Workshops that trim pressed and moulded panels with a laser need a six-axis robot arm on a pedestal, carrying a cutting head that can work all round a domed part. The maker is a specialist that sells through dealers. They also sell the arm bare, for other tools and other stands, so both its ends must fit standard patterns. It is a premium product: buyers pay for accuracy and uptime, but compare prices.

The controller is a separate cabinet that supplies 400 V three-phase. The arm works indoors at 0 to 45 °C, in cutting dust and spray. The maker machines castings and cuts gears, but can't grind or hone tooth flanks after hardening, and its lathe doesn't take work a metre long.

| Need | Target or limit |
|---|---|
| Volume | 400 a year |
| Payload | 45 kg, centred up to 200 mm ahead of the tool flange and 150 mm off its axis |
| Reach, waist axis to wrist centre | 2606 mm |
| Top speed in short moves | first three axes 180°/s, next two 250°/s, last 360°/s |
| Waist travel, bare arm | a full turn |
| Travel with cutting hose | forearm roll and flange twist ±180°, wrist bend ±100° |
| Repeatability | ±0.1 mm |
| Protection | IP54; forearm and wrist IP67 |
| Total mass | 850 kg at most |
| Floor space of pedestal | 800 × 800 mm at most |
| Height of arm's mounting face | 700 to 900 mm |
| Arm's foot | four M20 on 380 × 480 mm |
| Tool flange | ISO 9409-1-100-6-M8 |
| Cutting head | 2 kW, four M5 threads on 36 × 18 mm |
| Head's hose | 54 mm across, bend radius 162 mm or more |
| Head's fibre | bend radius 100 mm or more at rest |

## Design

## What 45 kg at full stretch asks

The payload's centre can lie √(375² + 150²) = 404 mm from the wrist centre, with the flange 175 mm ahead of that centre. Reach is 150 forward to the shoulder, 1150 of upper arm, and √(1295² + 170²) = 1306 to the wrist: 2606 mm.

Stretched level, the payload puts 45 × 9.81 × 2.86 = 1260 N·m on the shoulder. I estimate the arm's own weight at 2350 N·m more. This 3.6 kN·m rules the layout: every kilogram beyond the elbow is dear.

## Where the motors go

| Choice | Alternative | Why it loses |
|---|---|---|
| Elbow motor and reducer at the elbow | Both at the shoulder, with a parallelogram | Takes 37 kg off the elbow, but the links line up within 180°; the elbow here folds through 285° |
| Wrist motors behind the elbow, shafts through the forearm | J5 and J6 motors in the wrist | 9.2 kg moved out 1.3 m adds 117 N·m; the shoulder passes its 3670 N·m, and wiring enters the IP67 wrist |
| Aluminium forearm | Iron | The 125 mm tube, 8 mm thick and 800 long, grows from 6.3 to 17 kg: 195 N·m more |
| Iron upper arm | Aluminium, same section | Bends about 1.5 times as far (110 against 72 GPa) |

## Six axes, need against supply

Rated torque is motor torque × ratio × efficiency.

| Axis | Need, N·m | Rated drive, N·m | Reducer, N·m | Motor at top speed |
|---|---|---|---|---|
| J1 | acceleration only | 14 × 153 × 0.8 = 1700 | 1960 | 4590 rpm at 180°/s |
| J2 | 3610 | 30 × 144 × 0.85 = 3670 | 4900 | 4320 at 180°/s |
| J3 | 755 load + 495 arm = 1250 at most | 14 × 129.5 × 0.75 = 1360 | 1360 at 30 rpm | 3890 at 180°/s |
| J4 | 190 | 4 × 86 × 0.75 = 260 | 265 | 3600 at 250°/s |
| J5 | 190 | 290 | 412 | 3890 at 250°/s |
| J6 | 45 × 9.81 × 0.15 = 66 | 4 × 71 × 0.65 = 185, set to 180 | 245 | 4240 at 360°/s |

The nested shafts couple the wrist. With J4 and J5 also at full speed, the J6 motor turns at 4240 + 97 + 97 = 4434 rpm, under its 4500.

Bought cycloidal reducers carry the joints on their own main bearings; J5 has a ball bearing on its far side as well. The loaded forearm hangs on the J4 unit alone: about 2050 N·m of tilt at J3's peak. It therefore has roller bearings for 2200 N·m, and the amplifier holds J3 to 2450 N·m. That moment bends the forearm tube to 2050 N·m / 80.9 cm³ = 25 MPa.

## Two shafts inside one forearm

A 40 mm tube drives J5 through 20-tooth bevels. A bar inside it drives J6 through two mitre pairs and a spur pair. Over one span of 1015 mm the 17 mm bar would whirl near 2000 rpm, and it runs at up to 1900. A bearing near its middle cuts the longest span to 529 mm. On a rigid seat that would lift the speed above 7000 rpm; the bearing's rubber ring and the tube round it give up part of this.

The shafts are located at the wrist and have 1.5 mm of end play at the elbow. A 40 K rise needs 11 × 10⁻⁶ × 1030 × 40 = 0.45 mm.

Flanks left as they come from the quench need a tenth of the module as backlash in each mesh. All meshes lie before the reducers, which divide it by 34 or more, but J6's gears would still leave about 3.3 arcminutes, or 0.29 mm at a nozzle 308 mm off the axis. The gears of J1, J5 and J6 are therefore bought with ground flanks and a third of the backlash, at a higher price, and J6's play falls to 0.098 mm. J3's centre gear and J4's pair keep their quenched flanks: gravity loads J3 in most poses, and J4 plays by only 0.15 / 52.5 / 37 × 308 = 0.024 mm.

## A full turn at the waist

A fixed stop takes its own width out of the turn. Here a wedge on the base swings a pivoted bar aside until the bar's tail meets a dog on the turret, at 181° each way.

Offset motors and hollow reducers at J1 and J3 leave the middle free for cables. J1's ±180° twists at least 0.8 m of cable, 225° a metre, against the cable's 360.

## Pedestal

The shoulder stands 150 mm ahead of the waist axis, so the stretched arm tilts the pedestal with about 4 kN·m. A 400 mm square column with a 10 mm wall and 760 mm long then leans 0.037 mrad, or 0.10 mm at full reach. A 250 mm column with the same wall would give 0.41 mm. The top plate is faced and reamed after welding, since welding would move the robot's pins.

## Pieces, materials and processes

At 400 a year patterns pay, while dies for castings this large don't.

| Pieces | Material | Process and what it asks |
|---|---|---|
| Base, turret, upper arm | cast iron | sand cast with cores, milled; 3 mm stock, draft, rounded inside corners |
| Elbow housing, forearm, wrist body, fork, cable tray, cast covers | aluminium A356 | the same, but tray and covers need no cores |
| J3's centre gear, J4's pair | 16MnCr5 | turned, hobbed, case hardened; bores ground |
| All other gears | 16MnCr5 | bought to drawing, case hardened; flanks, bores and journals ground |
| Drive shaft, coupling | 42CrMo4 | milled on a long table; turned |
| Drive tube | S355 | sawn from precision tube, bored, slotted |
| Cartridges, cable tubes, seal sleeve, tool flange | C45 | turned; seal tracks hardened and ground |
| Forearm adapter, J5 cap, tool mount | aluminium 6061-T6 | turned |
| Pedestal, tool bracket | S235 | cut, welded, then finished |
| Hose posts | S355 | laser cut, bent, zinc plated |
| Cable liner and sleeve | acetal | turned with bell mouths, so the leads don't chafe at waist and shoulder |
| Gaskets | NBR | die cut |

Motors with brakes and encoders, reducers, bearings, seals, connectors and the cutting head are bought.

The 8 mm dowels are m6 and bonded in. They press by 0.015 mm at most, where r6 would press by up to 0.028 and might overstress the iron round their holes.

## Harness and cutting hose

Motor leads run inside, from the rear panel through waist, shoulder and elbow. No wiring enters the wrist. J2 peaks at 52 A, through 70 A pins.

The head's hose stays outside, because the bores at waist and elbow, 50 and 44 mm, are too narrow for it. It is clipped at the elbow, twice on the forearm and at the tool, with wide loops at J4 and the wrist. The fibre takes one turn between hose and head. Both ends ride on the flange, so that turn never flexes.

## Assembly and service

The waist is built upside down, turned over and bolted to the pedestal. Shoulder, upper arm and elbow follow. The forearm goes in with its shafts, then the elbow motors. The wrist is built on the bench and held by twelve M6, so a dealer can exchange it as a unit; the two gears that drive it stay in the forearm. Harness and covers come next; head and hose are fitted on site.

Motors come out under two covers and a side lid. Plugged grease ports serve the reducers, and the encoders' cells are reached from the rear panel.

## Check against the brief

| Target | Verdict |
|---|---|
| 400 a year | processes suit it; not costed, so quotes must be had before release |
| Payload | to be tested: J2 has under 2% in hand and J3 9%, on estimated masses; first the pieces must be weighed and both sums redone |
| Reach | met, 2606 mm |
| Speeds | the motors reach 180, 250 and 360°/s, J1's at 4590 of 5000 rpm and J6's at 4434 of 4500; not shown for moves of about a second, which need the peak torques that the reducers' supplier must confirm |
| Waist | met, 360° |
| Travel with hose | to be tested; estimates, moving one axis at a time, are J4 −260 to +220°, J5 −125 to +110°, J6 −210 to +245° |
| Repeatability | likely to be missed at the nozzle, where the gears can play by 0.229 / 2 = ±0.11 mm; to be tested |
| IP54, IP67 | to be tested; lids without gaskets are bedded on sealant |
| Mass | 768 kg, partly estimated; to be weighed |
| Floor space, height | met: 700 × 700, 800 mm |
| Foot, flange, head | met: four M20 on 380 × 480; six M8 on 100 with a 63 mm recess; four M5 on 36 × 18 |
| 400 V three-phase | met: all six motors are for 400 V |
| 0 to 45 °C | not shown: motors' catalogue torque usually holds only to 40 °C. Their supplier must state it for 45 °C; if J2's falls below its need, it takes a larger motor or a lighter arm |
| Fibre bend | 104 mm as drawn; laid by hand, so to be gauged on site |
| Hose bend | 165 mm as laid, but likely to be missed in some moves |

Weak spots, none of which I accept as it stands. The model still lacks every change called for here:
- The stop bar takes about 1.1 kJ as it bends, while the stretched arm holds 3.8 kJ at full speed. Before release the bar, dog and wedge must be sized for all of it and what the motor adds, and their overrun past 181° worked out.
- With the arm stretched, J5's axis upright and the nozzle hanging, gravity loads none of J1, J4, J5 and J6, and their gears play in one line. J1 gives 0.083 / 112.5 / 34 × 2998 = 0.065 mm, J4 0.024, J5 (0.05 / 52.5 + 0.1 / 30) / 40 × 392 = 0.042 and J6 0.098: 0.229 mm in all, with the reducers' own play on top. Before release it must be worked out how to take up the rest.
- A hose that bends unevenly may fall to about 117 mm at the wrist in some moves. Each cutting program needs a slow first run, and J1, J4 and J6 stay well inside the bare arm's travel. Before release with the hose, its wrist loop needs a sleeve that can't bend below 162 mm, tested for clearance and the travel it leaves.
- Peak torques exceed the reducers' rated ones, at J2 with 7800 N·m against 4900. Only J3's unit has a stated starting rating, 4200 N·m; the supplier must confirm the others.

design.py (build123d, millimetres) builds the pieces and their assembly, and ends with product, the parts list, where each made piece names the folder of its shop programs. Its other words: bodies: what moves as one, the first standing still; joins: how the copies of a body hold; joints: a tree, each at 0 in the pose drawn; stops: copies that meet at the end of a range; couples: gears, screws, belts and cables; followers: pushed along until they touch; cables: drawn only; order: each copy with the way it comes from, and how far; show: about six seconds of the product at work; stands: false if it is held, hung or bolted down; mounted: what a wall, door or bench holds; yearly: how many are made in a year; spec: the ratings, loads, sizes and flows of such a product; drives: what moves each axis; tools: tool points with their payload; tolerances: datums, sizes and fits that matter, by piece. Part 1 of 5:

FILE: design.py
"""Six-axis robot, 45 kg at 2606 mm, on a pedestal, with a laser cutting head.

Each link has a frame on its joint: x forward, y to the robot's left, z up, with the upper arm upright and the forearm level.
Castings are built in their link's frame, turned pieces and bought units along their own z.
"""

import math
from contextlib import suppress
from functools import cache
from typing import NamedTuple

from build123d import *


# ---------------------------------------------------------------- axes
SHOULDER_X, SHOULDER_Z = 150, 565
UPPER_ARM, ELBOW_RISE, FOREARM, HAND = 1150, 170, 1295, 175
PEDESTAL_H = 800
POSE = {"J1": 2, "J2": 28.5, "J3": -23.5, "J4": -20, "J5": 51, "J6": 8}
LIMITS = {"J1": (-180, 180), "J2": (-90, 135), "J3": (-80, 205), "J4": (-400, 400), "J5": (-125, 125), "J6": (-400, 400)}

BASE = Pos(0, 0, PEDESTAL_H) * Rot(0, 0, -90)
TURRET = BASE * Rot(0, 0, POSE["J1"])
ARM = TURRET * Pos(SHOULDER_X, 0, SHOULDER_Z) * Rot(0, POSE["J2"], 0)
ELBOW = ARM * Pos(0, 0, UPPER_ARM) * Rot(0, -POSE["J3"], 0)
FORE = ELBOW * Pos(0, 0, ELBOW_RISE) * Rot(POSE["J4"], 0, 0)
WRIST = FORE * Pos(FOREARM, 0, 0)
FORK = WRIST * Rot(0, -POSE["J5"], 0)
TOOL = FORK * Pos(HAND, 0, 0) * Rot(POSE["J6"], 0, 0)

# The way that a face looks, or a shaft points, in its link's frame.
FLIP = Rot(180, 0, 0)
FRONT, REAR = Location(Plane.YZ), Location(Plane((0, 0, 0), (0, -1, 0), (-1, 0, 0)))
RIGHT, LEFT = Rot(90, 0, 0), Rot(-90, 0, 0)

# ---------------------------------------------------------------- shop standards
STOCK = 3  # machining stock on castings
BLEND = 2.5  # inside corners of castings
LEAD = 0.5  # lead-in chamfer
EDGE_BREAK = 0.5  # on the cut edges of plates that are too large to tumble
SLIP = 0.04  # play of pilots, off the shaft
GRIP = 0.02  # interference of a pressed bearing ring, N7 and m5
BOND = 0.03  # play of a ring that is bonded, or floats
LIP_LEAD = (2, 4.5)  # the cone on a shaft that enters a lip seal, DIN 3760: a side, and long
ORING_LEAD, ORING_RAMP = 2.2, 30  # length and angle of the cone in a bore that an O-ring enters
BACKLASH = 0.05  # of the module, off each tooth whose flanks run as they come from the quench
GROUND_BACKLASH = BACKLASH / 3  # off each tooth with ground flanks: 0.05 to 0.1 a mesh
SHIM_T, SHIMS = 0.5, {15: 21, 17: 24, 20: 28}  # picked from 0.3 to 0.7 to set each bevel pair's backlash; shaft: outside diameter
HUB_D, HUB_L, HUB_RING_T = 26, 21, 1  # hubs of the J6 train; a ring keeps each off the seal of its bearing
END_GAP = 0.3  # by which a shaft ends short of its hub
ORING_CORD, ORING_GROOVE, ORING_DEPTH = 3, 4, 2.4
THIN_CORD, REBATE_W, REBATE_DEPTH = 2, 2.7, 1.6  # an O-ring in the corner of a pilot
GASKET_T, GASKET_GAP = 1, 0.8  # free and squeezed
BONDED_SEALS = {4: (4.1, 7.2, 1), 6: (6.7, 11, 1), 8: (8.7, 14, 1), 10: (10.7, 16, 1.5)}
PITCH = {3: 0.5, 4: 0.7, 5: 0.8, 6: 1, 8: 1.25, 10: 1.5, 12: 1.75, 16: 2, 20: 2.5}
CLEARANCE = {3: 3.4, 4: 4.5, 5: 5.5, 6: 6.6, 8: 9, 10: 11, 12: 13.5, 16: 17.5, 20: 24}
HEAD = {3: 5.5, 4: 7, 5: 8.5, 6: 10, 8: 13, 10: 16, 12: 18, 16: 24, 20: 30}
SOCKET = {3: 2.5, 4: 3, 5: 4, 6: 5, 8: 6, 10: 8, 12: 10, 16: 14, 20: 17}
COUNTERBORE = {4: 8.5, 5: 9.5, 6: 11, 8: 14.5, 10: 18, 12: 20, 16: 26, 20: 42}
KEYS = {14: (5, 5, 3), 15: (5, 5, 3), 20: (6, 6, 3.5), 24: (8, 7, 4), 35: (10, 8, 5)}  # DIN 6885: shaft: width, height, depth in the shaft
DOWEL_D, DOWEL_L, DOWEL_LAND = 8, 16, 1.5  # beside a pilot or a round dowel its head is a diamond with two lands
PIN_D, PIN_L, PIN_POSITION = 12, 24, 0.015
JIG_POINT = 118  # of the long drills for grease ways


# ---------------------------------------------------------------- kinds of feature
class Cut(NamedTuple):
    """A machined feature. Its mouth lies at `at`, whose z points out of the metal.

    drill, tap, ream: holes. spot: a flat-bottomed counterbore. round: a milled circle. seat: a bore that fits, with a lead-in. lead: the lead-in alone.
    ramp: the longer lead-in for an O-ring.
    flat: a milled rectangle `size` with corners of diameter d. rim: a band d wide inside the outline `size`. core: the hole that is cast there.
    back: the far face of a flange, cut by a disc outside the circle d, or inside the rectangle `size`; its z points into the flange.
    """

    kind: str
    at: Location
    d: float
    depth: float
    core: float = 0
    size: tuple = ()
    point: float = 140


class Bolts(NamedTuple):
    """A set of cap screws. The spots lie on the tapped face, with z toward the heads. Sealed ones have a bonded seal."""

    m: int
    length: int
    grip: float
    spots: list
    sunk: float = 0
    sealed: bool = False

    def on(self, place):
        return self._replace(spots=[place * spot for spot in self.spots])

    @property
    def washer(self):
        return BONDED_SEALS[self.m][2] if self.sealed else 0

    @property
    def heads(self):
        return [spot * Pos(0, 0, self.grip) for spot in self.spots]

    @property
    def taps(self):
        return [Cut("tap", spot, self.m, self.length - self.grip - self.washer + 2.2 * PITCH[self.m]) for spot in self.spots]

    @property
    def sinks(self):
        return [Cut("spot", head * Pos(0, 0, self.sunk), COUNTERBORE[self.m], self.sunk) for head in self.heads if self.sunk]

    @property
    def holes(self):
        return self.sinks + [Cut("drill", head, CLEARANCE[self.m], self.grip + 0.5) for head in self.heads]

    @property
    def holes_from_joint(self):
        return self.sinks + [Cut("drill", spot * FLIP, CLEARANCE[self.m], self.grip + 0.5) for spot in self.spots]


class Turned(NamedTuple):
    """A round piece: steps (diameter, from, to) along z. The edge at z = nose leads into a lip seal; `bell` rounds the bore's mouths."""

    outside: list
    inside: list = []
    grooves: list = []
    nose: float = None
    bell: float = 0


class Gear(NamedTuple):
    """Spur teeth from z0 to z1 on a turned blank, a tooth and the keyway on +x."""

    module: float
    teeth: int
    z0: float
    z1: float
    blank: Turned
    keyed: int = 0
    backlash: float = GROUND_BACKLASH


class Mitre(NamedTuple):
    """A straight bevel gear of 45 degrees: apex at the origin, hub or stem toward +z, a tooth on +x. Its tips may be turned down to `top`."""

    module: float
    teeth: int
    face: float
    bore: float
    hub: Turned
    keyed: int = 0
    top: float = math.inf


class Plate(NamedTuple):
    """A flat piece on z = 0. Corners are (x, y) or (x, y, radius)."""

    outline: list
    t: float
    cuts: list = []
    windows: list = []


class Motor(NamedTuple):
    """A servo motor: flange face on z = 0, shaft toward +z, sockets toward +x."""

    name: str
    kg: float
    flange: float
    body: float
    length: float
    cap: float
    spigot: float
    shaft: float
    shoulder: float
    end: float
    plug: int
    bolts: Bolts


class Reducer(NamedTuple):
    """A cycloidal reducer: the carrier's face on z = 0, the case toward +z. Each main bearing takes a share of its length."""

    name: str
    kg: float
    ratio: float
    case: list
    carrier: float
    length: float
    input: Turned
    case_bolts: Bolts
    carrier_bolts: Bolts
    case_ring: float
    carrier_ring: float
    bearing_share: float = 0.12

    @property
    def dowel(self):
        return Rot(0, 0, 180 / len(self.carrier_bolts.spots)) * Pos(self.carrier_bolts.spots[0].position)

    @property
    def joint_face(self):
        spot = self.case_bolts.spots[0]
        return Location((0, 0, spot.position.Z), spot.orientation)


def polar(r, angle):
    return r * math.cos(math.radians(angle)), r * math.sin(math.radians(angle))


def circle(d, count, z=0, start=0, look=Location()):
    return [Pos(*polar(d / 2, start + 360 * k / count), z) * look for k in range(count)]


def grid(dx, dy, z=0, look=Location()):
    return [Pos(x, y, z) * look for x in sorted({-dx / 2, dx / 2}) for y in sorted({-dy / 2, dy / 2})]


def oblong(w, h, r=0, x=0, y=0):
    return [(x - w / 2, y - h / 2, r), (x + w / 2, y - h / 2, r), (x + w / 2, y + h / 2, r), (x - w / 2, y + h / 2, r)]


def both_halves(half):
    return half + [(x, -y, r) for x, y, r in reversed(half)]


def inset(outline, by):
    """An anticlockwise outline with its sides moved inward."""
    moved = []
    for before, here, after in zip(outline[-1:] + outline[:-1], outline, outline[1:] + outline[:1]):
        a, b = ((Vector(*q[:2]) - Vector(*p[:2])).normalized().rotate(Axis.Z, 90) for p, q in ((before, here), (here, after)))
        corner = Vector(*here[:2]) + (a + b) * (by / (1 + a.dot(b)))
        moved.append((corner.X, corner.Y, *(max(r - by, 5) for r in here[2:])))
    return moved


def along(outline, pitch):
    """Spots at the corners of an outline, and evenly between them."""
    spots = []
    for p, q in zip(outline, outline[1:] + outline[:1]):
        count = math.ceil(math.dist(p[:2], q[:2]) / pitch)
        spots += [Pos(p[0] + (q[0] - p[0]) * k / count, p[1] + (q[1] - p[1]) * k / count) for k in range(count)]
    return spots


def gasket(outline, window, bolts):
    return Plate(outline, GASKET_T, [Cut("drill", spot * Pos(0, 0, GASKET_T), CLEARANCE[bolts.m], GASKET_T) for spot in bolts.spots], [window])


def faced(at, d, core=0):
    return Cut("round", at * Pos(0, 0, STOCK + 1), d, STOCK + 1, core)


def flat(at, w, h, r=10):
    return Cut("flat", at * Pos(0, 0, STOCK + 1), 2 * r, STOCK + 1, size=(w, h))


def rim(at, outline, width):
    return Cut("rim", at * Pos(0, 0, STOCK + 1), width + 4, STOCK + 1, size=inset(outline, -2))


# ---------------------------------------------------------------- motors and reducers: catalogue sizes
BRAKE_L, ENCODER_L, SPIGOT_L = 30, 26, 5
PLUGS = {40: (46, 34, 62), 23: (27, 24, 46), 12: (15, 19, 30)}  # angled, by thread: diameter, and the height and reach of the outlet
PLUG_TURNS = {"J1": (90, 90), "J2": (180, 90), "J3": (90, 90), "J4": (225, 225), "J5": (90, 90), "J6": (270, 270)}  # power, encoder
LARGE_MOTOR = Motor("AC servo motor 7.5 kW 400 V, 30 Nm, 65 Nm peak, to 4500 rpm, with brake 90 V and absolute encoder",
                    24, 176, 160, 169, 96, 114.3, 35, 10, 60, 40, Bolts(12, 35, 20, circle(200, 4, 0, 45, FLIP)))
MAIN_MOTOR = Motor("AC servo motor 4.5 kW 400 V, 14 Nm, 35 Nm peak, to 5000 rpm, with brake 90 V and absolute encoder",
                   14, 130, 120, 180, 80, 110, 24, 20, 40, 23, Bolts(8, 25, 14, circle(145, 4, 0, 45, FLIP)))
WRIST_MOTOR = Motor("AC servo motor 1.2 kW 400 V, 4 Nm, 10.5 Nm peak, to 4500 rpm, with brake 90 V and absolute encoder",
                    4.6, 90, 84, 114, 60, 80, 14, 17, 51, 12, Bolts(6, 20, 11, circle(100, 4, 0, 45, FLIP)))

R1 = Reducer("hollow cycloidal reducer 347 mm, 34:1, 1960 Nm", 56, 34, [(347, 4, 90), (280 - SLIP, 90, 97)], 260, 95,
             Turned([(104, 20, 122)], [(76, 20, 122)]),
             Bolts(12, 90, 72, circle(320, 16, 90, 0, FLIP), 14), Bolts(16, 65, 42, circle(200, 9, 0, 0, FLIP), 8), 290, 150)
R2 = Reducer("cycloidal reducer 325 mm, 144:1, 4900 Nm", 57, 144, [(250, 4, 52), (325, 52, 80), (270 - SLIP, 80, 105)], 210, 103,
             Turned([(55, 25, 120)], [(35, 69, 120)]),
             Bolts(12, 50, 28, circle(302, 16, 80, 11.25, FLIP)), Bolts(16, 50, 27, circle(150, 12, 0, 15, FLIP), 6), 276, 100)
# The level forearm with 45 kg asks 1070 to 1250 Nm of J3, which its reducer bears at the axis's top speed of 30 rpm.
R3 = Reducer("hollow cycloidal reducer 272 mm, 37:1, 1680 Nm at 15 rpm, 1360 Nm at 30 rpm, 4200 Nm starting", 23, 37,
             [(224, 4, 21), (272, 21, 41), (224 - SLIP, 41, 70)], 200, 76, Turned([(84, 15, 80)], [(56, 15, 80)]),
             Bolts(10, 40, 20, circle(250, 16, 41, 3.25, FLIP)), Bolts(12, 40, 21, circle(132, 9, 0, 10, FLIP), 7), 228, 100)
# The loaded forearm hangs on the J4 reducer alone, with 1030 Nm at rest and 2050 Nm at J3's peak, so its main bearings are rollers.
R4 = Reducer("hollow cycloidal reducer 190 mm, 37:1, 265 Nm, on angular roller bearings for 2200 Nm tilting", 9.5, 37,
             [(160, 4, 37), (190, 37, 59), (140 - SLIP, 59, 72)], 136, 70, Turned([(78, 15, 80)], [(44, 15, 80)]),
             Bolts(8, 35, 22, circle(175, 16, 59, 11.25, FLIP)), Bolts(8, 40, 27, circle(108, 9, 0, 0, FLIP), 21), 150, 86, 0.23)
R5 = Reducer("cycloidal reducer 176 mm, 41:1, 412 Nm", 5.8, 41, [(132 - SLIP, 4, 24), (176, 24, 42), (138, 42, 54)], 116, 52,
             Turned([(20 - SLIP, -19.7, -1), (28, -1, 45)]),
             Bolts(8, 25, 13, circle(158, 12, 24, 15), 5),
             Bolts(8, 60, 44, circle(96, 9, 0, 180)[1:], 8, sealed=True), 137, 76)  # no screw over the bore of the wrist's neck
R6 = Reducer("cycloidal reducer 122 mm, 41:1, 245 Nm", 4.2, 41, [(122, 4, 51), (64 - SLIP, 51, 53)], 100, 46,
             Turned([(28, 10, 52)], [(15 + BOND, 10, 52)]),
             Bolts(6, 25, 13, grid(110, 118, 51, FLIP) + grid(112, 86, 51, FLIP)), Bolts(8, 20, 9, circle(84, 6, 0, 15, FLIP), 9), 71, 50)
NOSE_W, NOSE_H, NOSE_T = 128, 136, 13  # the J6 case's square flange
NOSE_RIB, NOSE_RIB_W = [(55, 5), (62, 5), (72, 22, 4), (72, 32, 4), (66, 39), (55, 39)], 28

J1_SEAT, J1_FACE, J1_MOTOR_Z = 178, 268, 350
J2_SEAT, J2_FACE, J2_MOTOR_Y = 95, 15, -35
J3_SEAT, J3_FACE, J3_MOTOR_Y = 153, 112, 30
J4_SEAT, J4_FACE, WRIST_MOTOR_X = 252, 193, 75
J5_SEAT, J5_FACE = -46, -70
J6_SEAT, J6_FACE = 157, 106
AT_R1, AT_R2, AT_R3 = Pos(0, 0, J1_SEAT), Pos(0, J2_SEAT, 0) * RIGHT, Pos(0, J3_SEAT, 0) * RIGHT
AT_R4, AT_R5, AT_R6 = Pos(J4_SEAT, 0, 0) * REAR, Pos(0, J5_SEAT, 0) * RIGHT, Pos(J6_SEAT - HAND, 0, 0) * REAR
TO_J2, TO_J3, TO_J4, TO_J5, TO_J6 = Pos(SHOULDER_X, 0, SHOULDER_Z), Pos(0, 0, UPPER_ARM), Pos(0, 0, ELBOW_RISE), Pos(FOREARM, 0, 0), Pos(HAND, 0, 0)

# ---------------------------------------------------------------- gears, shafts and bearings
BEARINGS = {"6202": (15, 35, 11), "6902": (15, 28, 7), "6903": (17, 30, 7), "6808": (40, 52, 7), "6813": (65, 85, 10)}
SEAT = {size: outside + (BOND if size in ("6808", "6813") else -GRIP) for size, (_, outside, _) in BEARINGS.items()}
SEALS = {"J1": (70, 90, 10), "J3": (50, 62, 7), "J4": (50, 62, 7), "J5": (65, 80, 8)}
FACE_SEAL = (75, 94, 5.5)  # between the cable sleeve and the arm's lid, as fitted
J1_CEILING, J3_FLOOR = 332, 48  # the milled walls beside the centre gears
PINION_ROOM = [(0, -STOCK), (33, -STOCK), (33, 44), (20, 44), (9, 53), (0, 53)]  # cored round a main pinion and its end screw
SHAFT_D, TUBE_D, TUBE_WALL, TUBE_BORE, TUBE_SOCKET = 15, 40, 3, 35, 50
END_PLAY = 1.5  # the shafts are located at the wrist, and float at the elbow as the forearm warms
MAIN_PINION = Gear(2.5, 20, 0, 20, Turned([(55, 0, 20)], [(24, 0, 20)]), 24)
J1_GEAR = Gear(2.5, 90, 10, 30, Turned([(116, -3, 10), (230, 10, 30)], [(104, -3, 0), (74, 0, 30)]))
J3_GEAR = Gear(2.5, 70, 3, 23, Turned([(96, -3, 3), (180, 3, 23)], [(84, -3, 0), (54, 0, 23)]), backlash=BACKLASH)
J4_GEAR = Gear(1.5, 70, 24, 38, Turned([(88, -3, 24), (108, 24, 38)], [(78, -3, 0), (49, 0, 31 - END_PLAY), (SEAT["6808"], 31 - END_PLAY, 38)]),
               backlash=BACKLASH)
J5_GEAR = Gear(1.5, 70, 0, 14, Turned([(108, 0, 14), (43, 14, 22), (40 + GRIP, 22, 33), (TUBE_BORE - SLIP, 33, 73)],
                                      [(SEAT["6902"], 0, 9), (24, 9, 11), (20, 11, 73)]))
# The hubs of the J6 train are shrunk on over their keys. The fit alone holds 60 Nm; a key alone would bear 82 MPa at the peak of 24.5 Nm.
HUB_BORE = [(SHAFT_D - GRIP, 0, HUB_L)]
J6_GEAR = Gear(1.5, 70, 0, 14, Turned([(108, 0, 14), (HUB_D, 14, HUB_L)], HUB_BORE), SHAFT_D)
WRIST_PINION = Gear(1.5, 30, 20, 34, Turned([(28, 0, 20), (48, 20, 34)], [(14, 0, 34)]), 14)
J4_PINION = Gear(1.5, 30, 42, 56, Turned([(28, 0, 42), (48, 42, 56)], [(14, 0, 56)]), 14, backlash=BACKLASH)
CROSS_GEAR = Gear(2, 46, 9, HUB_L, Turned([(HUB_D, 0, 9), (96, 9, HUB_L)], HUB_BORE), SHAFT_D)
LAY_GEAR = Gear(2, 34, 9, HUB_L, Turned([(HUB_D, 0, 9), (72, 9, HUB_L)], HUB_BORE), SHAFT_D)
PULLER_HOLES = [Cut("drill", spot, 8, 12.5) for spot in circle(40, 2, HUB_L, 90)]
STEM_BEARINGS, CROSS_BEARINGS = (26, 159), (25, 55)  # from the apex of the mitre gear that they carry
BEVEL_PINION = Mitre(3, 20, 9, 20, Turned([(43, 36, 44), (40 + GRIP, 44, 118), (TUBE_BORE - SLIP, 118, 166)],
                                          [(SEAT["6903"], STEM_BEARINGS[0], 33), (26, 33, 35), (20, 35, 157), (24, 157, STEM_BEARINGS[1]),
                                           (SEAT["6902"], STEM_BEARINGS[1], 166)], [(37.5, 111, 112.85)]))
BEVEL_WHEEL = Mitre(3, 20, 9, 20, Turned([(36, 36, 45 - SHIM_T)], [(20, 26, 45 - SHIM_T)]), 20)
COUPLING_Z, CROSS_GEAR_Y, J6_STEM_END = (167, 213), 67, 67
COUPLING = Turned([(HUB_D, *COUPLING_Z)], [(SHAFT_D - GRIP, *COUPLING_Z)])


def mitre_on_stem(bearing, *steps):
    """A J6 mitre gear, cut on its shaft. A shim lies between its shoulder and the bearing at that z; steps are (diameter, to)."""
    starts = [bearing - SHIM_T, *(z for _, z in steps)]
    stem = [(SHIMS[round(steps[0][0])], 23.5, starts[0]), *((d, z0, z1) for (d, z1), z0 in zip(steps, starts))]
    return Mitre(2.5, 16, 9, 0, Turned(stem), top=42.5)


# At J6's peak the flanks bear 1210 MPa, the worst 6202 2.5 kN of its 3.75 kN static rating, and the 6903 1.6 kN of its 2.55.
MITRE_SHAFT = mitre_on_stem(STEM_BEARINGS[0], (BEARINGS["6903"][0] - BOND, STEM_BEARINGS[1] - 1), (SHAFT_D, sum(COUPLING_Z) / 2 - END_GAP))
CROSS_SHAFT = mitre_on_stem(CROSS_BEARINGS[0], (SHAFT_D, CROSS_GEAR_Y + HUB_L - END_GAP))
MITRE = mitre_on_stem(CROSS_BEARINGS[0], (SHAFT_D, J6_STEM_END - END_GAP))
J1_GEAR_BOLTS = Bolts(6, 35, 23, circle(90, 6), 7)
J3_GEAR_BOLTS = Bolts(6, 25, 16, circle(70, 6), 7)
J4_GEAR_BOLTS = Bolts(5, 35, 26, circle(65, 6), 12)
END_WASHERS = {"large": (30, 3), "small": (21, 2)}  # diameter and thickness, for an M6 screw
GEAR_PLANES = {"J6": 92, "J5": 112}  # rear faces, along the forearm
SHAFT_ENDS = (GEAR_PLANES["J6"] + END_GAP, FOREARM - sum(COUPLING_Z) / 2 - END_GAP)
SHAFT_BEARING_X = GEAR_PLANES["J6"] + HUB_L + HUB_RING_T
SHAFT_BODY = (BEARINGS["6903"][0] - 0.05, SHAFT_BEARING_X + BEARINGS["6902"][2], FOREARM - COUPLING_Z[1])
TUBE_SHOULDERS = (GEAR_PLANES["J5"] + 33, FOREARM - 118)
TUBE_ENDS = (TUBE_SHOULDERS[0] + END_PLAY, TUBE_SHOULDERS[1])
TUBE_BORES = [(TUBE_BORE, TUBE_ENDS[0], TUBE_ENDS[0] + TUBE_SOCKET),
              (TUBE_D - 2 * TUBE_WALL, TUBE_ENDS[0] + TUBE_SOCKET, TUBE_ENDS[1] - TUBE_SOCKET),
              (TUBE_BORE, TUBE_ENDS[1] - TUBE_SOCKET, TUBE_ENDS[1])]
CROSS_SPAN = (CROSS_BEARINGS[0] + BEARINGS["6202"][2], CROSS_BEARINGS[1])
CROSS_BORE = [(SEAT["6202"], CROSS_BEARINGS[0], CROSS_SPAN[0]), (30, *CROSS_SPAN)]
SPACER = Turned([(21, *CROSS_SPAN)], [(15.3, *CROSS_SPAN)])  # between the inner rings, so that the end screws don't load the balls
J4_SEAL_X = J4_SEAT + 9
SEAL_SLEEVE = Turned([(SEALS["J4"][0] - SLIP, J4_SEAT - 6, J4_SEAT + 20)], [(TUBE_D + 0.1, J4_SEAT - 6, J4_SEAT + 20)], nose=J4_SEAT - 6)
QUILL_BEARINGS, STEADY_X = (44, 104), 600
SMALL_KEY, LARGE_KEY, TUBE_KEY = 20, 25, 20  # lengths, and the large key's middle from its shoulder


def centres(a, b):
    return a.module * (a.teeth + b.teeth) / 2


LAY_X = centres(CROSS_GEAR, LAY_GEAR)
MOTOR_ANGLES = {"J1": 266, "J3": 172, "J4": 61.5, "J5": 137.5, "J6": 212.5}  # round the gear that each drives
MOTOR_SEATS = {
    "J1": Pos(*polar(centres(MAIN_PINION, J1_GEAR), MOTOR_ANGLES["J1"]), J1_MOTOR_Z) * Rot(0, 0, 198) * FLIP,
    "J2": TO_J2 * Pos(0, J2_MOTOR_Y, 0) * LEFT * Rot(0, 0, 90),
    "J3": RIGHT * Pos(*polar(centres(MAIN_PINION, J3_GEAR), MOTOR_ANGLES["J3"]), -J3_MOTOR_Y) * Rot(0, 0, 35) * FLIP,
    **{axis: TO_J4 * FRONT * Pos(*polar(centres(WRIST_PINION, J4_GEAR), MOTOR_ANGLES[axis]), WRIST_MOTOR_X) * Rot(0, 0, turn)
       for axis, turn in (("J4", 270), ("J5", 180), ("J6", 0))},
}
MOTORS = {"J1": MAIN_MOTOR, "J2": LARGE_MOTOR, "J3": MAIN_MOTOR, "J4": WRIST_MOTOR, "J5": WRIST_MOTOR, "J6": WRIST_MOTOR}

# ---------------------------------------------------------------- pedestal and base
COLUMN, COLUMN_WALL, COLUMN_R, PEDESTAL_T = 400, 10, 20, 20
BASE_BOLTS = Bolts(20, 80, 31, grid(380, 480))
FOOT_H, BASE_H, BASE_ROOF, BASE_SIDE, BASE_REAR, HUMP_H, EYE_H = 30, 160, 128, 265, -310, 190, 133
BASE_HALF = [(220, 178, 6), (175, 208, 6), (150, 208, 6), (150, 262, 8), (-120, 262, 8), (-120, 228, 6), (-152, 205, 8), (-290, 205, 6),
             (-307, 182, 6)]
BASE_RELIEF, RELIEF_Z = oblong(60, 260, 10, 222), 156  # a shallow step in the roof's front edge
ROOM_HALF = [(204, 188, 40), (90, 188, 6), (90, 247, 12), (-100, 247, 12), (-100, 188, 6), (-290, 188, 40)]
LEDGE_Z, LEDGE_W, LEDGE_H = 14, 18, 14  # carries the sheet that closes the base from below
BASE_FLOOR_AT = Pos(0, 0, LEDGE_Z) * FLIP
BASE_FLOOR_BOLTS = Bolts(5, 8, 2, [Pos(x, side * y) for x, y in ((194, 80), (140, 178), (-5, 237), (-180, 178), (-280, 80)) for side in (1, -1)])
BASE_FLOOR = Plate(inset(both_halves(ROOM_HALF), 2), 2, BASE_FLOOR_BOLTS.holes)
STOP_Z, STOP_X, STOP_NOSE_X, STOP_W = (188, 252), (-306, -284), -258, (84, 4)  # the J1 stop block on the hump
STOP_FLANK, STOP_FOOT_H = 22, 12  # its nose is a wedge that lies flat on the swung bar
STOP_PINS = [Pos(sum(STOP_X) / 2, 0, 0) * spot for spot in grid(0, 22, STOP_Z[0])]
BASE_PINS = [Pos(side * 205, side * 210) for side in (1, -1)]  # a round and a diamond pin locate the robot on its pedestal
PIN_NOSE, PIN_LAND = (1.5, 4), 3  # their cone, a side and long, and the width of the diamond's two lands
PIN_GRIP = 0.03  # their shanks are r6, which is tight in every H7 hole
STOP_BOLTS = Bolts(12, 80, STOP_Z[1] - STOP_Z[0], grid(0, 60, STOP_Z[0])).on(Pos(sum(STOP_X) / 2, 0, 0))
JACKING_HOLES = circle(236, 3, 0, 60)  # push the reducer off its pilot
EYES = [(122, 237), (122, -237), (-255, 245), (-255, -245)]
BASE_SKIRT_Z, EYE_POST_Y = 8, 233  # the walls' lower edge between the feet, and the middle of the posts under the eye bolts
# The top plate is faced and reamed after welding, and its face is left bare under the robot's feet.
TOP_PLATE = Plate(oblong(460, 540, 25), PEDESTAL_T,
                  [Cut("drill", Pos(0, 0, PEDESTAL_T) * spot, 22, PEDESTAL_T) for spot in BASE_BOLTS.spots], [oblong(120, 120, 30)])
TOP_CLAMP_HOLES = [Cut("drill", spot, 9, PEDESTAL_T + 3) for spot in grid(280, 280, PEDESTAL_T + 2)]  # clamp it for facing
FLOOR_PLATE = Plate(oblong(700, 700, 25), PEDESTAL_T,
                    [Cut("drill", spot, 24, PEDESTAL_T) for spot in grid(600, 600, PEDESTAL_T) + circle(600, 4, PEDESTAL_T)],
                    [oblong(300, 300, 30)])
FLOOR_CLAMP_HOLES = [Cut("drill", spot, 9, PEDESTAL_T + 1) for spot in grid(330, 330, PEDESTAL_T)]  # clamp it for chamfering
SIDE_COVER_AT = [Pos(0, -BASE_SIDE, 82) * RIGHT, Pos(0, BASE_SIDE, 82) * LEFT]
SIDE_COVER_BOLTS = Bolts(6, 12, 3, grid(120, 124))
SIDE_COVER = Plate(oblong(140, 144, 6), 3, SIDE_COVER_BOLTS.holes)
J1_TUBE = Turned([(110, 125, 131), (70 - SLIP, 131, 347)], [(62, 125, 347)], nose=347)
J1_TUBE_BOLTS = Bolts(5, 16, 6, circle(94, 4, 131, 45, FLIP))
# The liner keeps the harness off the steel. It hangs in the tube by its collar, over a circlip, and is free to turn
J1_LINER = Turned([(61.6, 118, 347), (65, 347, 353)], [(50, 118, 353)], [(59, 122.25, 124.4)], bell=5)
CIRCLIPS = {40: (37.5, 1.75), 62: (59, 2)}  # DIN 471: shaft: groove, thickness

# The connector panel and what it carries
PANEL_AT, PANEL_T = Pos(BASE_REAR, 0, 98) * REAR, 5
PANEL_BOLTS = Bolts(6, 12, PANEL_T, grid(330, 144) + grid(0, 144))
SOCKETS, BATTERY_AT, BOARD_AT, AIR_AT = [Pos(-115, 0), Pos(-58, -10)], Pos(92, 8), Pos(4, -10, -10) * FLIP, Pos(125, -52)
PANEL_EARTHS = [Pos(60, -52, PANEL_T), Pos(92, -50) * FLIP * Rot(0, 0, 180)]  # the site's earth outside, and the panel's own bond inside
SOCKET_PITCHES, SOCKET_FLANGE_T = (130, 83), 6  # heavy-duty housings of sizes 24B and 10B
SOCKET_BOLTS = [Bolts(4, 10, SOCKET_FLANGE_T, grid(32, pitch, PANEL_T)) for pitch in SOCKET_PITCHES]
BATTERY_BOLTS = Bolts(4, 8, 3, grid(88, 88, PANEL_T))
BATTERY_LID_BOLTS = Bolts(4, 12, 3, [Pos(0, 0, 22)])
BOARD_W, BOARD_H, BOARD_T = 56, 84, 1.6
BOARD_PLUGS = {"cells": (0, 28), "encoders": (-7.5, -18)}  # pin 1
BOARD_BOLTS = Bolts(3, 6, BOARD_T, grid(46, 74))
PANEL = Plate(oblong(350, 164, 6), PANEL_T,
              PANEL_BOLTS.holes + [Cut("tap", at * spot, 4, PANEL_T + 2) for at, bolts in zip(SOCKETS, SOCKET_BOLTS) for spot in bolts.spots]
              + BATTERY_BOLTS.on(BATTERY_AT).taps
              + [Cut("tap", Pos(0, 0, 10 + PANEL_T) * Pos((BOARD_AT * spot).position), 3, 6) for spot in BOARD_BOLTS.spots]
              + [Cut("drill", AIR_AT * Pos(0, 0, PANEL_T), CLEARANCE[8], PANEL_T)]
              + [Cut("tap", Pos(at.position.X, at.position.Y, PANEL_T), 6, 7) for at in PANEL_EARTHS],
              [oblong(35, pitch - 14, 3, at.position.X, at.position.Y) for at, pitch in zip(SOCKETS, SOCKET_PITCHES)]
              + [oblong(77, 77, 12, BATTERY_AT.position.X, BATTERY_AT.position.Y)])

# ---------------------------------------------------------------- turret
TURRET_FOOT, TURRET_DRUM, SHOULDER_DISC, SHOULDER_BACK, TUB_WALL = 424, 380, 344, -25, 10
FOOT_HOLES = [Pos(*polar(203, angle), J1_FACE) * FLIP for angle in (28, 75, 140, 170, 290)]
FOOT_TAP_AT = Rot(0, 0, 265) * Pos(TURRET_FOOT / 2, 0, 277) * FRONT
TUB_LEAN, TUB_RIM_W, TUB_LIP = 33.5, 24, 18
TUB_RIM_AT = Pos(0, -261, 338) * Rot(90 - TUB_LEAN, 0, 0)
TUB_RIM = [(-182, 0, 12), (181, 0, 12), (275, 157, 12), (275, 418, 12), (8, 418, 12), (-245, 270, 12), (-245, 69, 12)]
TUB_CORNER = ((-245, -70), (-110, 15))
TUB_HAUNCH = [(100, 345), (300, 345), (300, 500)]  # the front wall braces the shoulder, so it thickens inward down onto the drum
TURRET_COVER_AT, COVER_FLANGE_T = TUB_RIM_AT * Pos(0, 0, GASKET_GAP), 7
TURRET_COVER_BOLTS = Bolts(6, 16, COVER_FLANGE_T + GASKET_GAP, along(inset(TUB_RIM, 10), 95), 2).on(TUB_RIM_AT)
TURRET_GASKET = gasket(TUB_RIM, inset(TUB_RIM, TUB_RIM_W), TURRET_COVER_BOLTS.on(TUB_RIM_AT.inverse()))
TURRET_COVER_DRAFTS = (5.5, 5.5, 2, TUB_LEAN, 3, 2, 5)
TURRET_COVER_PLAN = [(-228, -222), (25, -293), (203, -293), (243, -255)]
TURRET_COVER_SLOPE = ((20, 668), (-228, 590))
DUCT_X, DUCT_W, DUCT_Z, DUCT_END = -68, 116, (330, 416), 262
DUCT_LID_AT, DUCT_LID_BOLTS = Pos(DUCT_X, 180, 417), Bolts(6, 10, 2, grid(92, 100))
DUCT_LID = Plate(oblong(110, 120, 8), 2, DUCT_LID_BOLTS.holes)
BUFFER_AT, BUFFER_D, BUFFER_H = Pos(212, 52, 326) * Rot(0, 70, 0), 60, 22
REAR_BUFFER_AT, REAR_BUFFER_RIB = Pos(-78, 56, 568), [(8, 412), (60, 412), (60, 560), (8, 560)]
REAR_BUFFER_WEB, REAR_WEB_Y = [(-124, 412), (-12, 412), (-54, 555), (-102, 555)], (54, 70)  # stands on both walls of the cable duct
SHOULDER_BOSSES = [TO_J2 * RIGHT * Rot(0, 0, angle) * Pos(156, 0) for angle in (-21, 21, 68, 112)]
DOG_X, DOG_W, DOG_Z, DOG_PAD_Z = (175, 232), (120, 56), (224, 256), 298
DOG_BOLTS = Bolts(12, 30, J1_FACE - DOG_Z[1], grid(0, 88, J1_FACE, FLIP)).on(Pos(192, 0, 0))
DOG_PINS = [Pos(192, 0, 0) * spot for spot in grid(0, 38, J1_FACE)]
# The stop block swings the bar aside until its tail lies on the dog's heel, which stops J1 at 181 degrees each way.
# The stop holds the drive's peak torque. A crash bends the bar's nose, which takes 1.1 kJ or more, and the bar is then replaced.
# The stretched arm has 3.8 kJ at top speed; from there the controller's limits and the brakes must stop it.
LEVER_T, LEVER_PLAY, LEVER_SWING, HEEL = 20, 0.1, 23, 22
PIVOT_AT, PIVOT_D, PIVOT_L, PIVOT_SUNK, PIVOT_M, PIVOT_THREAD = Pos(212, 0, DOG_Z[0]) * FLIP, 20, 16, 9, 16, 22
LEVER_TAIL = [(x, (HEEL + x * math.cos(math.radians(LEVER_SWING))) / math.sin(math.radians(LEVER_SWING)), 4) for x in (-8, -19)]
LEVER_AT = PIVOT_AT * Pos(0, 0, LEVER_PLAY)
LEVER_SEAT = PIVOT_L - 2 * LEVER_PLAY
LEVER = Plate(both_halves([(68, 12, 6), (22, 12, 18), (18, 72, 6), (-8, 72, 6), *LEVER_TAIL]), LEVER_T,
              [Cut("round", Pos(0, 0, LEVER_T), 32, LEVER_T - LEVER_SEAT),
               Cut("round", Pos(0, 0, LEVER_SEAT), PIVOT_D + 2 * REBATE_W, REBATE_DEPTH - LEVER_PLAY),
               Cut("seat", Pos(0, 0, LEVER_SEAT - REBATE_DEPTH + LEVER_PLAY), PIVOT_D, LEVER_SEAT - 1)])

# The cable housing beside the upper arm; its outline is drawn as seen from the left.
TRAY_AT, TRAY_H, TRAY_FLOOR, TRAY_RIM_W, TRAY_COVER_H = Pos(0, 300, 0) * LEFT, 38, 7, 16, 40
TRAY_RIM = [(-126, -332, 10), (-126, -428, 10), (136, -655, 60), (222, -606, 60), (214, -512, 60), (64, -332, 10)]
TRAY_BOLTS = Bolts(8, 20, TRAY_FLOOR, [Pos(x, DUCT_END, z) * LEFT for x, z in ((-97, 360), (-97, 408), (-22, 360), (-22, 408))], 2)
TRAY_COVER_BOLTS = Bolts(5, 16, COVER_FLANGE_T, [Pos(x, -z) for x, z in ((-117, 341), (-118, 424), (-5, 522), (105, 617), (196, 609), (198, 505),
                                                                         (130, 424), (60, 340), (-30, 340))], 2).on(TRAY_AT)
TRAY_WINDOW = (-60, 382, 54)
TRAY_TAPS = [Cut("tap", Pos(x, 279, z) * Rot(0, 130, 0), 6, 9) for x, z in ((79, 350), (112, 389))]  # for a user's cable bracket
SLEEVE_AT = TO_J2 * LEFT
# Two dowels locate the tray on the turret, and a pilot the sleeve in the tray, so that the sleeve stands on the J2 axis
TRAY_DOWELS, SLEEVE_PILOT = [Pos(x, DUCT_END, 384) * LEFT for x in (-99, -21)], 70
SLEEVE = Turned([(FACE_SEAL[0], 232, 247.5), (130, 247.5, DUCT_END), (SLEEVE_PILOT - 0.1, DUCT_END, 271)], [(62, 232, 271)], bell=3)
SLEEVE_BOLTS = Bolts(5, 16, TRAY_FLOOR, circle(86, 3, DUCT_END, 140), 2)

# ---------------------------------------------------------------- upper arm
ARM_PARTING, ARM_DRAFT = 175, 1.5
# z, half width, right face, left face, and the bevel on the left edges across and deep
ARM_ROWS = [(0, 139, 85, 238, 18, 43), (185, 111, 85, 238, 18, 43), (300, 87, 106, 243, 9, 9), (425, 85, 128, 243, 9, 9),
            (935, 85, 128, 243, 9, 9), (1010, 101, 152, 232, 9, 9), (UPPER_ARM, 112, 152, 232, 9, 9)]
ARM_ROOM = [(0, 124, 126, 222, 14, 30), (135, 105, 126, 224, 14, 32), (185, 100, 99, 227, 14, 34), (300, 78, 115, 234, 9, 9),
            (425, 76, 137, 234, 9, 9),
            (935, 76, 137, 234, 9, 9), (1010, 91, 162, 222, 9, 9), (1060, 93, 178, 218, 9, 9), (UPPER_ARM, 99, 178, 218, 9, 9)]
ARM_RING_Y, ARM_LID_Y, ARM_CAP_Y, ARM_MOUTHS = 50, 239, 235, (196, 158)
ARM_BLOCK, ARM_BLOCK_Y = [(42, 188, 6), (78, 188, 6), (108, 266, 6), (42, 280, 6)], 26
ARM_LUGS, ARM_LUG_Y = [[(48, 1005, 6), (72, 945, 6), (88, 1022, 6)], [(-48, 1005, 6), (-88, 1022, 6), (-72, 945, 6)]], 124
# Holes that clamp the casting for milling, and are then tapped and plugged: x, z, and y of the right and the left face
ARM_CLAMP_HOLES = [(side * x, z, *row[2:4]) for x, z, row in ((62, 150, ARM_ROWS[0]), (45, UPPER_ARM - 110, ARM_ROWS[-1])) for side in (1, -1)]
ARM_LID_BOLTS = Bolts(6, 12, 3, circle(211, 6))
ARM_LID = Plate(oblong(228, 228, 114), 3, ARM_LID_BOLTS.holes + [Cut("drill", Pos(0, 0, 3), 78, 3)])
CAP_AT, CAP_T, CAP_BOLTS = TO_J3 * Pos(0, ARM_CAP_Y, 0) * LEFT, 2, Bolts(6, 12, 2, circle(176, 6))
CAP_PROFILE = [(0, 30), (70, 30, 14), (78, 0, 4), (96, 0)]  # inside
J3_TUBE = Turned([(50 - SLIP, 32, 176), (88, 176, 182)], [(44, 32, 182)], nose=32)
J3_TUBE_BOLTS = Bolts(5, 16, 6, circle(72, 4, 176, 45))
TIE_Z, HOSE_D = 434, 54

# ---------------------------------------------------------------- elbow
ELBOW_FRONT, ELBOW_RIGHT, ELBOW_LEFT, ELBOW_LID_Y, ELBOW_WALL = 130, -140, 110, -210, 8
ELBOW_SLOPE, ELBOW_RIM_W, ELBOW_LIP = 35, 18, 16
ELBOW_RIM_AT = Rot(0, -ELBOW_SLOPE, 0) * Pos(0, 0, 176)
ELBOW_RIM = [(270, -100, 10), (270, 90, 10), (240, ELBOW_LEFT, 10), (-48, ELBOW_LEFT, 10), (-146, 42, 10), (-146, -196, 10), (-48, -196, 10)]
ELBOW_COVER_AT = ELBOW_RIM_AT * Pos(0, 0, GASKET_GAP)
ELBOW_COVER_BOLTS = Bolts(6, 16, COVER_FLANGE_T + GASKET_GAP, along(inset(ELBOW_RIM, 8.5), 85), 2).on(ELBOW_RIM_AT)
ELBOW_GASKET = gasket(ELBOW_RIM, inset(ELBOW_RIM, ELBOW_RIM_W), ELBOW_COVER_BOLTS.on(ELBOW_RIM_AT.inverse()))
ELBOW_COVER_SIDE = [(100, 291), (-83, 291), (-130, 256), (-160, 120)]
ELBOW_BOX = [(97, -66, 10), (97, 30, 10), (-52, 115, 10), (-135, 115, 10), (-216, 57, 10), (-194, -45, 10), (-162, -82, 10), (-105, -95, 10)]
ELBOW_LID_AT = Pos(0, ELBOW_LID_Y, 0) * RIGHT
ELBOW_LID_BOLTS = Bolts(6, 16, 5 + GASKET_GAP, along(inset(ELBOW_BOX, 8), 120))
ELBOW_LID = Plate(inset(ELBOW_BOX, -1), 5, ELBOW_LID_BOLTS.holes)
ELBOW_LID_GASKET = gasket(ELBOW_BOX, inset(ELBOW_BOX, 15), ELBOW_LID_BOLTS)
J3_DRUM, J3_ROOM, J3_RING, J3_PILOT = 214, 194, 278, 224  # the wall round the J3 centre gear, and the reducer's seat
J4_RING = 200  # the nose that carries the J4 reducer
ELBOW_PAD_Y, ELBOW_PAD_X, ELBOW_PAD_PITCH = -147, 25, 80
BLANKING_BOLTS = Bolts(8, 10, 0, [Pos(ELBOW_FRONT, y, z) * FRONT for y, z in ((-182, 28), (-182, -44), (-70, 28), (-70, -44), (55, -20))])
BROW_TAPS = [Cut("tap", Pos(ELBOW_FRONT, 0, 293) * FRONT * spot, 5, 6) for spot in grid(70, 0)]
TOOL_SOCKET_AT, AIR_OUT_AT = Pos(ELBOW_FRONT, -33, 6) * FRONT, Pos(ELBOW_FRONT, 8, -28) * FRONT

# ---------------------------------------------------------------- grease ports, harness clamps and earth points
# Each bath has its inlet on one side of the reducer and its outlet on the other, so that new grease drives the old out.
GREASE_INLET, TURRET_SCREW_AT = Pos(70, 90, 347), Pos(-125, -195, 318) * REAR
GREASE_PORTS = {"turret": [TO_J2 * Pos(0, SHOULDER_BACK + 1, -100) * RIGHT],
                "elbow": [TO_J4 * FRONT * Pos(*polar(r, angle), ELBOW_FRONT - 1) for r, angle in ((113, 174), (122, 227))],
                "fork": [Pos(98, J5_FACE + 2, 0) * RIGHT]}
J1_OUTLET = Rot(0, 0, 100)
J1_SUMP = Cut("drill", J1_OUTLET * Pos(50, 0, J1_SEAT), 12, 15)
# Drilled ways with a plug at the mouth, and their lengths: J1 out; J2 and J3 out; J3 in; J4 and J5 out; J6 out.
GREASE_WAYS = {"base": [(J1_OUTLET * Pos(139.5, 0, 167) * FRONT, 90)],
               "upper arm": [(Pos(0, 108, -137) * FLIP, 111), (TO_J3 * Rot(0, -20, 0) * Pos(0, 166, 111.5), 73)],
               "elbow": [(Pos(0, J3_FLOOR + 9, -112) * FLIP, 20)],
               "forearm": [(FRONT * Rot(0, 0, 240) * Pos(80, 0, 262) * FRONT, 42), (TO_J5 * Pos(0, 18, -43.5) * FLIP, 16)],
               "flange": [(Pos(-6, 0, 0) * FRONT, 16)]}
ARM_SUMPS = [Cut("drill", AT_R2 * Pos(0, -26), 12, 16), Cut("drill", TO_J3 * AT_R3 * Pos(*polar(38, 110)), 12, 16)]
J4_SUMP = Cut("drill", Pos(*polar(38, 240), J4_SEAT) * FLIP, 6.6, 12)
# The holes by which the upper arm and the elbow housing are screwed down for milling are plugged too.
CLAMP_HOLE_PLUGS = {"upper arm": [Pos(x, y, z) * side for x, z, *faces in ARM_CLAMP_HOLES for y, side in zip(faces, (RIGHT, LEFT))],
                    "elbow": [TO_J4 * Pos(WRIST_MOTOR_X - STOCK, y, z) * REAR for y, z in ((34, -2), (10, -44))]}
PLUGGED = {body: GREASE_PORTS.get(body, []) + [at for at, _ in GREASE_WAYS.get(body, [])] + CLAMP_HOLE_PLUGS.get(body, [])
           for body in GREASE_PORTS | GREASE_WAYS}
# A clamp's two screws draw its halves shut on a rubber lining, whose free bore is 1 under the bundle of cables that it grips.
CLAMPS = {"Trunk": (31, 34), "Harness": (24, 24), "J1 lead": (15, 22), "J2 lead": (18, 22)}  # bundle, and the height of its middle
CLAMP_W, CLAMP_STUD, CLAMP_T, LINING_T, CLAMP_SQUEEZE, END_CLAMP_R, GUIDE_BORE, GUIDE_H = 12, 7, 2, 3.5, 1, 40, 38, 28
CLAMP_MIDDLE = {kind: Pos(0, 0, height) * FRONT for kind, (_, height) in CLAMPS.items()} | {"End": Pos(0, END_CLAMP_R, 10)}
TRUNK_CLAMP_AT, END_CLAMP_AT = Pos(-110, 112, BASE_ROOF + 1) * FLIP, Pos(0, J3_MOTOR_Y - 2, -END_CLAMP_R) * RIGHT
DUCT_CLAMP_AT, TRAY_GUIDE_AT = Pos(DUCT_X, 165, 348) * Rot(0, 0, 90), Pos(45, DUCT_END + TRAY_FLOOR, 473.5) * LEFT * Rot(0, 0, -41)
LEAD_CLAMPS = [Pos(-75, -12, 435) * RIGHT * Rot(0, 0, 138), Pos(92, SHOULDER_BACK - 1, 420) * RIGHT * Rot(0, 0, 23)]  # of the J1 and J2 motors

ARM_CLAMP_AT, ARM_GUIDE_AT = (Pos(0, y - 1, z) * LEFT * Rot(0, 0, 90) for y, z in ((ARM_ROOM[0][2], 50), (ARM_ROOM[-1][2], UPPER_ARM - 66)))
# Each earth lead has its own lug, screw and lock washer on a bare face (EN 60204-1). On the base: upper arm, power socket, panel.
EARTH_POINTS = {"base": [Pos(-160, y, BASE_ROOF + 1) * FLIP * Rot(0, 0, 180) for y in (30, 0, -30)],
                "upper arm": [Pos(38, ARM_ROOM[0][2] - 1, -22) * LEFT * Rot(0, 0, 140)]}
LUG_T, LUG_BARREL, LOCK_WASHER = 1.7, Pos(8.3, 0, 2.4) * Rot(0, 45, 0), (6.1, 11.8, 1.6)

# ---------------------------------------------------------------- forearm and wrist
FOREARM_D, FOREARM_WALL, ROOT_D, ROOT_BORE, ROOT_X, ROOT_T = 125, 8, 161, 103, 290, 25
TIP_D, TIP_X, TIP_T = 128, -152, 26  # x from the wrist centre
BACK_STOCK, BACK_CUT, ROOT_COLLAR, SCALLOP_FLOOR = 2, 6, 128, 47.5  # both flanges are faced behind, where their screws bear
SCALLOP = [(TIP_X - TIP_T - BACK_STOCK, SCALLOP_FLOOR), (TIP_X - TIP_T - BACK_STOCK, 70), (-296, 70), (-235, SCALLOP_FLOOR)]
FOREARM_PADS, FOREARM_PAD_Z = (540, 880), 66
# The screws bear on steel: the M8 with 28 Nm on two half rings, the M6 with 12 Nm on washers, for 90 and 130 MPa on the casting
ROOT_WASHER, TIP_WASHER = (130, 160, 3), (6.4, 12, 1.6)  # bore, outside, thickness
ROOT_BOLTS = Bolts(8, 45, ROOT_T + ROOT_WASHER[2], circle(145, 12, ROOT_X, 15))
ROOT_DOWEL = Pos(72.5, 0, ROOT_X)
TIP_BOLTS = Bolts(6, 40, TIP_T + TIP_WASHER[2],
                  [Pos(*polar(56, middle + side), -TIP_X) for middle in range(45, 360, 90) for side in (-14, 0, 14)]).on(REAR)
TIP_DOWEL = REAR * Pos(0, 55, -TIP_X)
ADAPTER = Turned([(ROOT_D, J4_SEAT - 3, ROOT_X), (128 - 3 * SLIP, ROOT_X, ROOT_X + 10)],
                 [(R4.carrier, J4_SEAT - 3, J4_SEAT), (SEALS["J4"][1], J4_SEAT, J4_SEAL_X), (56, J4_SEAL_X, ROOT_X + 10)])
QUILL = Turned([(66 - SLIP, 44, -TIP_X), (90 - SLIP, -TIP_X, 8 - TIP_X)],
               [(SEAT["6808"], 44, 51), (49, 51, 104), (SEAT["6808"], 104, 111), (56, 111, 8 - TIP_X)],
               [(66 - 2 * ORING_DEPTH, 96, 96 + ORING_GROOVE)])
QUILL_BOLTS = Bolts(4, 12, 3.5, circle(78, 4, 8 - TIP_X, 0, FLIP), 4.5)
NECK_W, NECK_H, NECK_X, BARREL_END = 86, 78, -136, 44
BARREL = [(63, J5_SEAT - 3), (63, -34), (44, -10), (44, BARREL_END)]  # radius, y
FORK_RING, FORK_H, FORK_GAP, GEAR_FLOOR, GEAR_LID_Y = 184, 140, (-50, 47), 70, 96
TRUNNION = Turned([(41, CROSS_BEARINGS[0], 33), (45 - SLIP, 33, BARREL_END), (65 + GRIP, BARREL_END, GEAR_FLOOR)],
                  [*CROSS_BORE, (SEAT["6202"], CROSS_SPAN[1], GEAR_FLOOR)], [(45 - 2 * ORING_DEPTH, 36.5, 36.5 + ORING_GROOVE)],
                  BARREL_END)
TRUNNION_BOLTS = Bolts(4, 35, 26, circle(54, 4, BARREL_END, 45), sealed=True)
FORK_CLAMP_HOLES = [AT_R5 * R5.case_bolts.spots[k] for k in (2, 3, 8, 9)]  # go through, to clamp the casting
LAY_BORE = 44
LAY_SLEEVE = Turned([(LAY_BORE - SLIP, CROSS_BEARINGS[0], GEAR_FLOOR - 3), (68, GEAR_FLOOR - 3, 75)],
                    [*CROSS_BORE, (SEAT["6202"], CROSS_SPAN[1], 75)])
LAY_BOLTS = Bolts(4, 12, 3.5, [Pos(*polar(28, angle), GEAR_FLOOR - 3) for angle in (-110, -55, 55, 110)], 4.5)
GEAR_CASE = (122, 98)  # round the cross gear and the lay gear
GEAR_ROOM_PORTS = [Pos(LAY_X + GEAR_CASE[1] / 2 - 2, 82, 0) * FRONT, Pos(2 - GEAR_CASE[0] / 2, 82, 0) * REAR]  # grease in and out
GEAR_LID_AT = Pos(0, GEAR_LID_Y, 0) * LEFT
GEAR_LID_BOLTS = Bolts(4, 12, 4 + GASKET_GAP, [Pos(*polar(55.5, a)) for a in (60, 110, 157, 203, 250, 300)]
                       + [Pos(LAY_X, 0) * Pos(*polar(43.5, a)) for a in (-90, -30, 30, 90)])


def gear_case(grow=0):
    """The outline round the cross gear and the lay gear."""
    large, small = (d / 2 + grow for d in GEAR_CASE)
    taper = math.tan(math.acos((large - small) / LAY_X) / 2)
    return both_halves([(LAY_X + small, small * taper, small), (-large, large / taper, large)])


GEAR_LID = Plate(gear_case(1), 4, GEAR_LID_BOLTS.holes)
GEAR_LID_GASKET = gasket(gear_case(), gear_case(-11), GEAR_LID_BOLTS)
J5_CAP = Turned([(138, 54 + GASKET_GAP, 61), (88, 61, 69)], [(76, 54 + GASKET_GAP, 62)])
J5_CAP_BOLTS = Bolts(4, 16, 7, circle(127, 6, 54))
J5_CAP_GASKET = gasket(oblong(138, 138, 69), oblong(116, 116, 58), J5_CAP_BOLTS.on(Pos(0, 0, -54)))
# ISO 9409-1-100-6-M8: 125 across, recess 63 H7, six M8 on 100, and an 8 H7 dowel hole midway between two of them.
FLANGE = Turned([(125, J6_SEAT - HAND - 3, 0)], [(R6.carrier, J6_SEAT - HAND - 3, J6_SEAT - HAND), (63, -6, 0)])
FLANGE_BOLTS = Bolts(8, 25, 14, circle(100, 6))
FLANGE_DOWEL = Pos(*polar(50, 90))

# ---------------------------------------------------------------- tool and hose brackets
TOOL_DISC = Turned([(63 - SLIP, -5, 0), (125, 0, 14)], [(30, -5, 14)])
TOOL_MOUNT = Turned([(30 - SLIP, 9, 14), (80, 14, 44), (66, 44, 64)], [(16, 9, 64)])
MOUNT_AIR_AT = Pos(-39, 0, 31) * REAR  # a spare air port into the mount's bore
MOUNT_BOLTS = Bolts(6, 25, 12, circle(46, 4, 14, 45, FLIP), 7)
BRACKET_X, BRACKET_W, BRACKET_TOP, BRACKET_LOW, CHEEK_T, BRACKET_T = (64, 180), 80, 42, -172, 4, 6
BRACKET_BOLTS = Bolts(6, 16, BRACKET_T, circle(50, 4, 0, 45))
HEAD_X, HEAD_W, HEAD_Z, HEAD_PAD_Z, NOZZLE_Z = 217, 52, (-238, -94), -151, -308
HEAD_BOLTS = Bolts(5, 14, BRACKET_T, grid(36, 18, BRACKET_T, FLIP)).on(Pos(0, HEAD_PAD_Z))
AMPLIFIER_AT, AMPLIFIER_BOLTS = Pos(124, -76, CHEEK_T), Bolts(4, 10, 6, [Pos(-16, 14), Pos(16, -14)], 20)
POST_T, POST_BEND, POST_HEAD, POST_FOOT, POST_HOLE_X, KEEPER_T = 6, 10, 88, 40, -24, 4
POSTS = {"elbow": (155, 104, ELBOW_PAD_PITCH), "forearm": (160, 60, 30), "tool": (196, 60, 30)}  # hose above the foot, width, pitch of the screws
POST_HOLES = {"elbow": [Cut("drill", FRONT * Pos(30, up, POST_T), 6.6, POST_T) for up in (64, 122)], "forearm": [], "tool": []}
KEEPER_BOLTS = Bolts(5, 10, KEEPER_T, grid(71, 0)).on(Pos(0, -12))
KEEPER = Plate([(-44, -22, 3), (-HOSE_D / 2, -22, 2), (-HOSE_D / 2, HOSE_D / 2, HOSE_D / 2), (HOSE_D / 2, HOSE_D / 2, HOSE_D / 2),
                (HOSE_D / 2, -22, 2), (44, -22, 3), (44, 6, 8), (18, 38, 16), (-18, 38, 16), (-44, 6, 8)],
               KEEPER_T, KEEPER_BOLTS.holes)
# A worm-drive clamp draws the hose against a tongue that is welded to each keeper; the tongue's head keeps the band on
TONGUE_W, TONGUE_L, TONGUE_HEAD, BAND_W, BAND_T, HOSE_SQUEEZE = 12, 13, (18, 4), 9, 0.8, 1.5
TONGUE = Plate(both_halves([(TONGUE_L + TONGUE_HEAD[1], TONGUE_HEAD[0] / 2, 1), (TONGUE_L, TONGUE_HEAD[0] / 2, 1), (TONGUE_L, TONGUE_W / 2, 0.5),
                            (0, TONGUE_W / 2, 0)]), KEEPER_T)
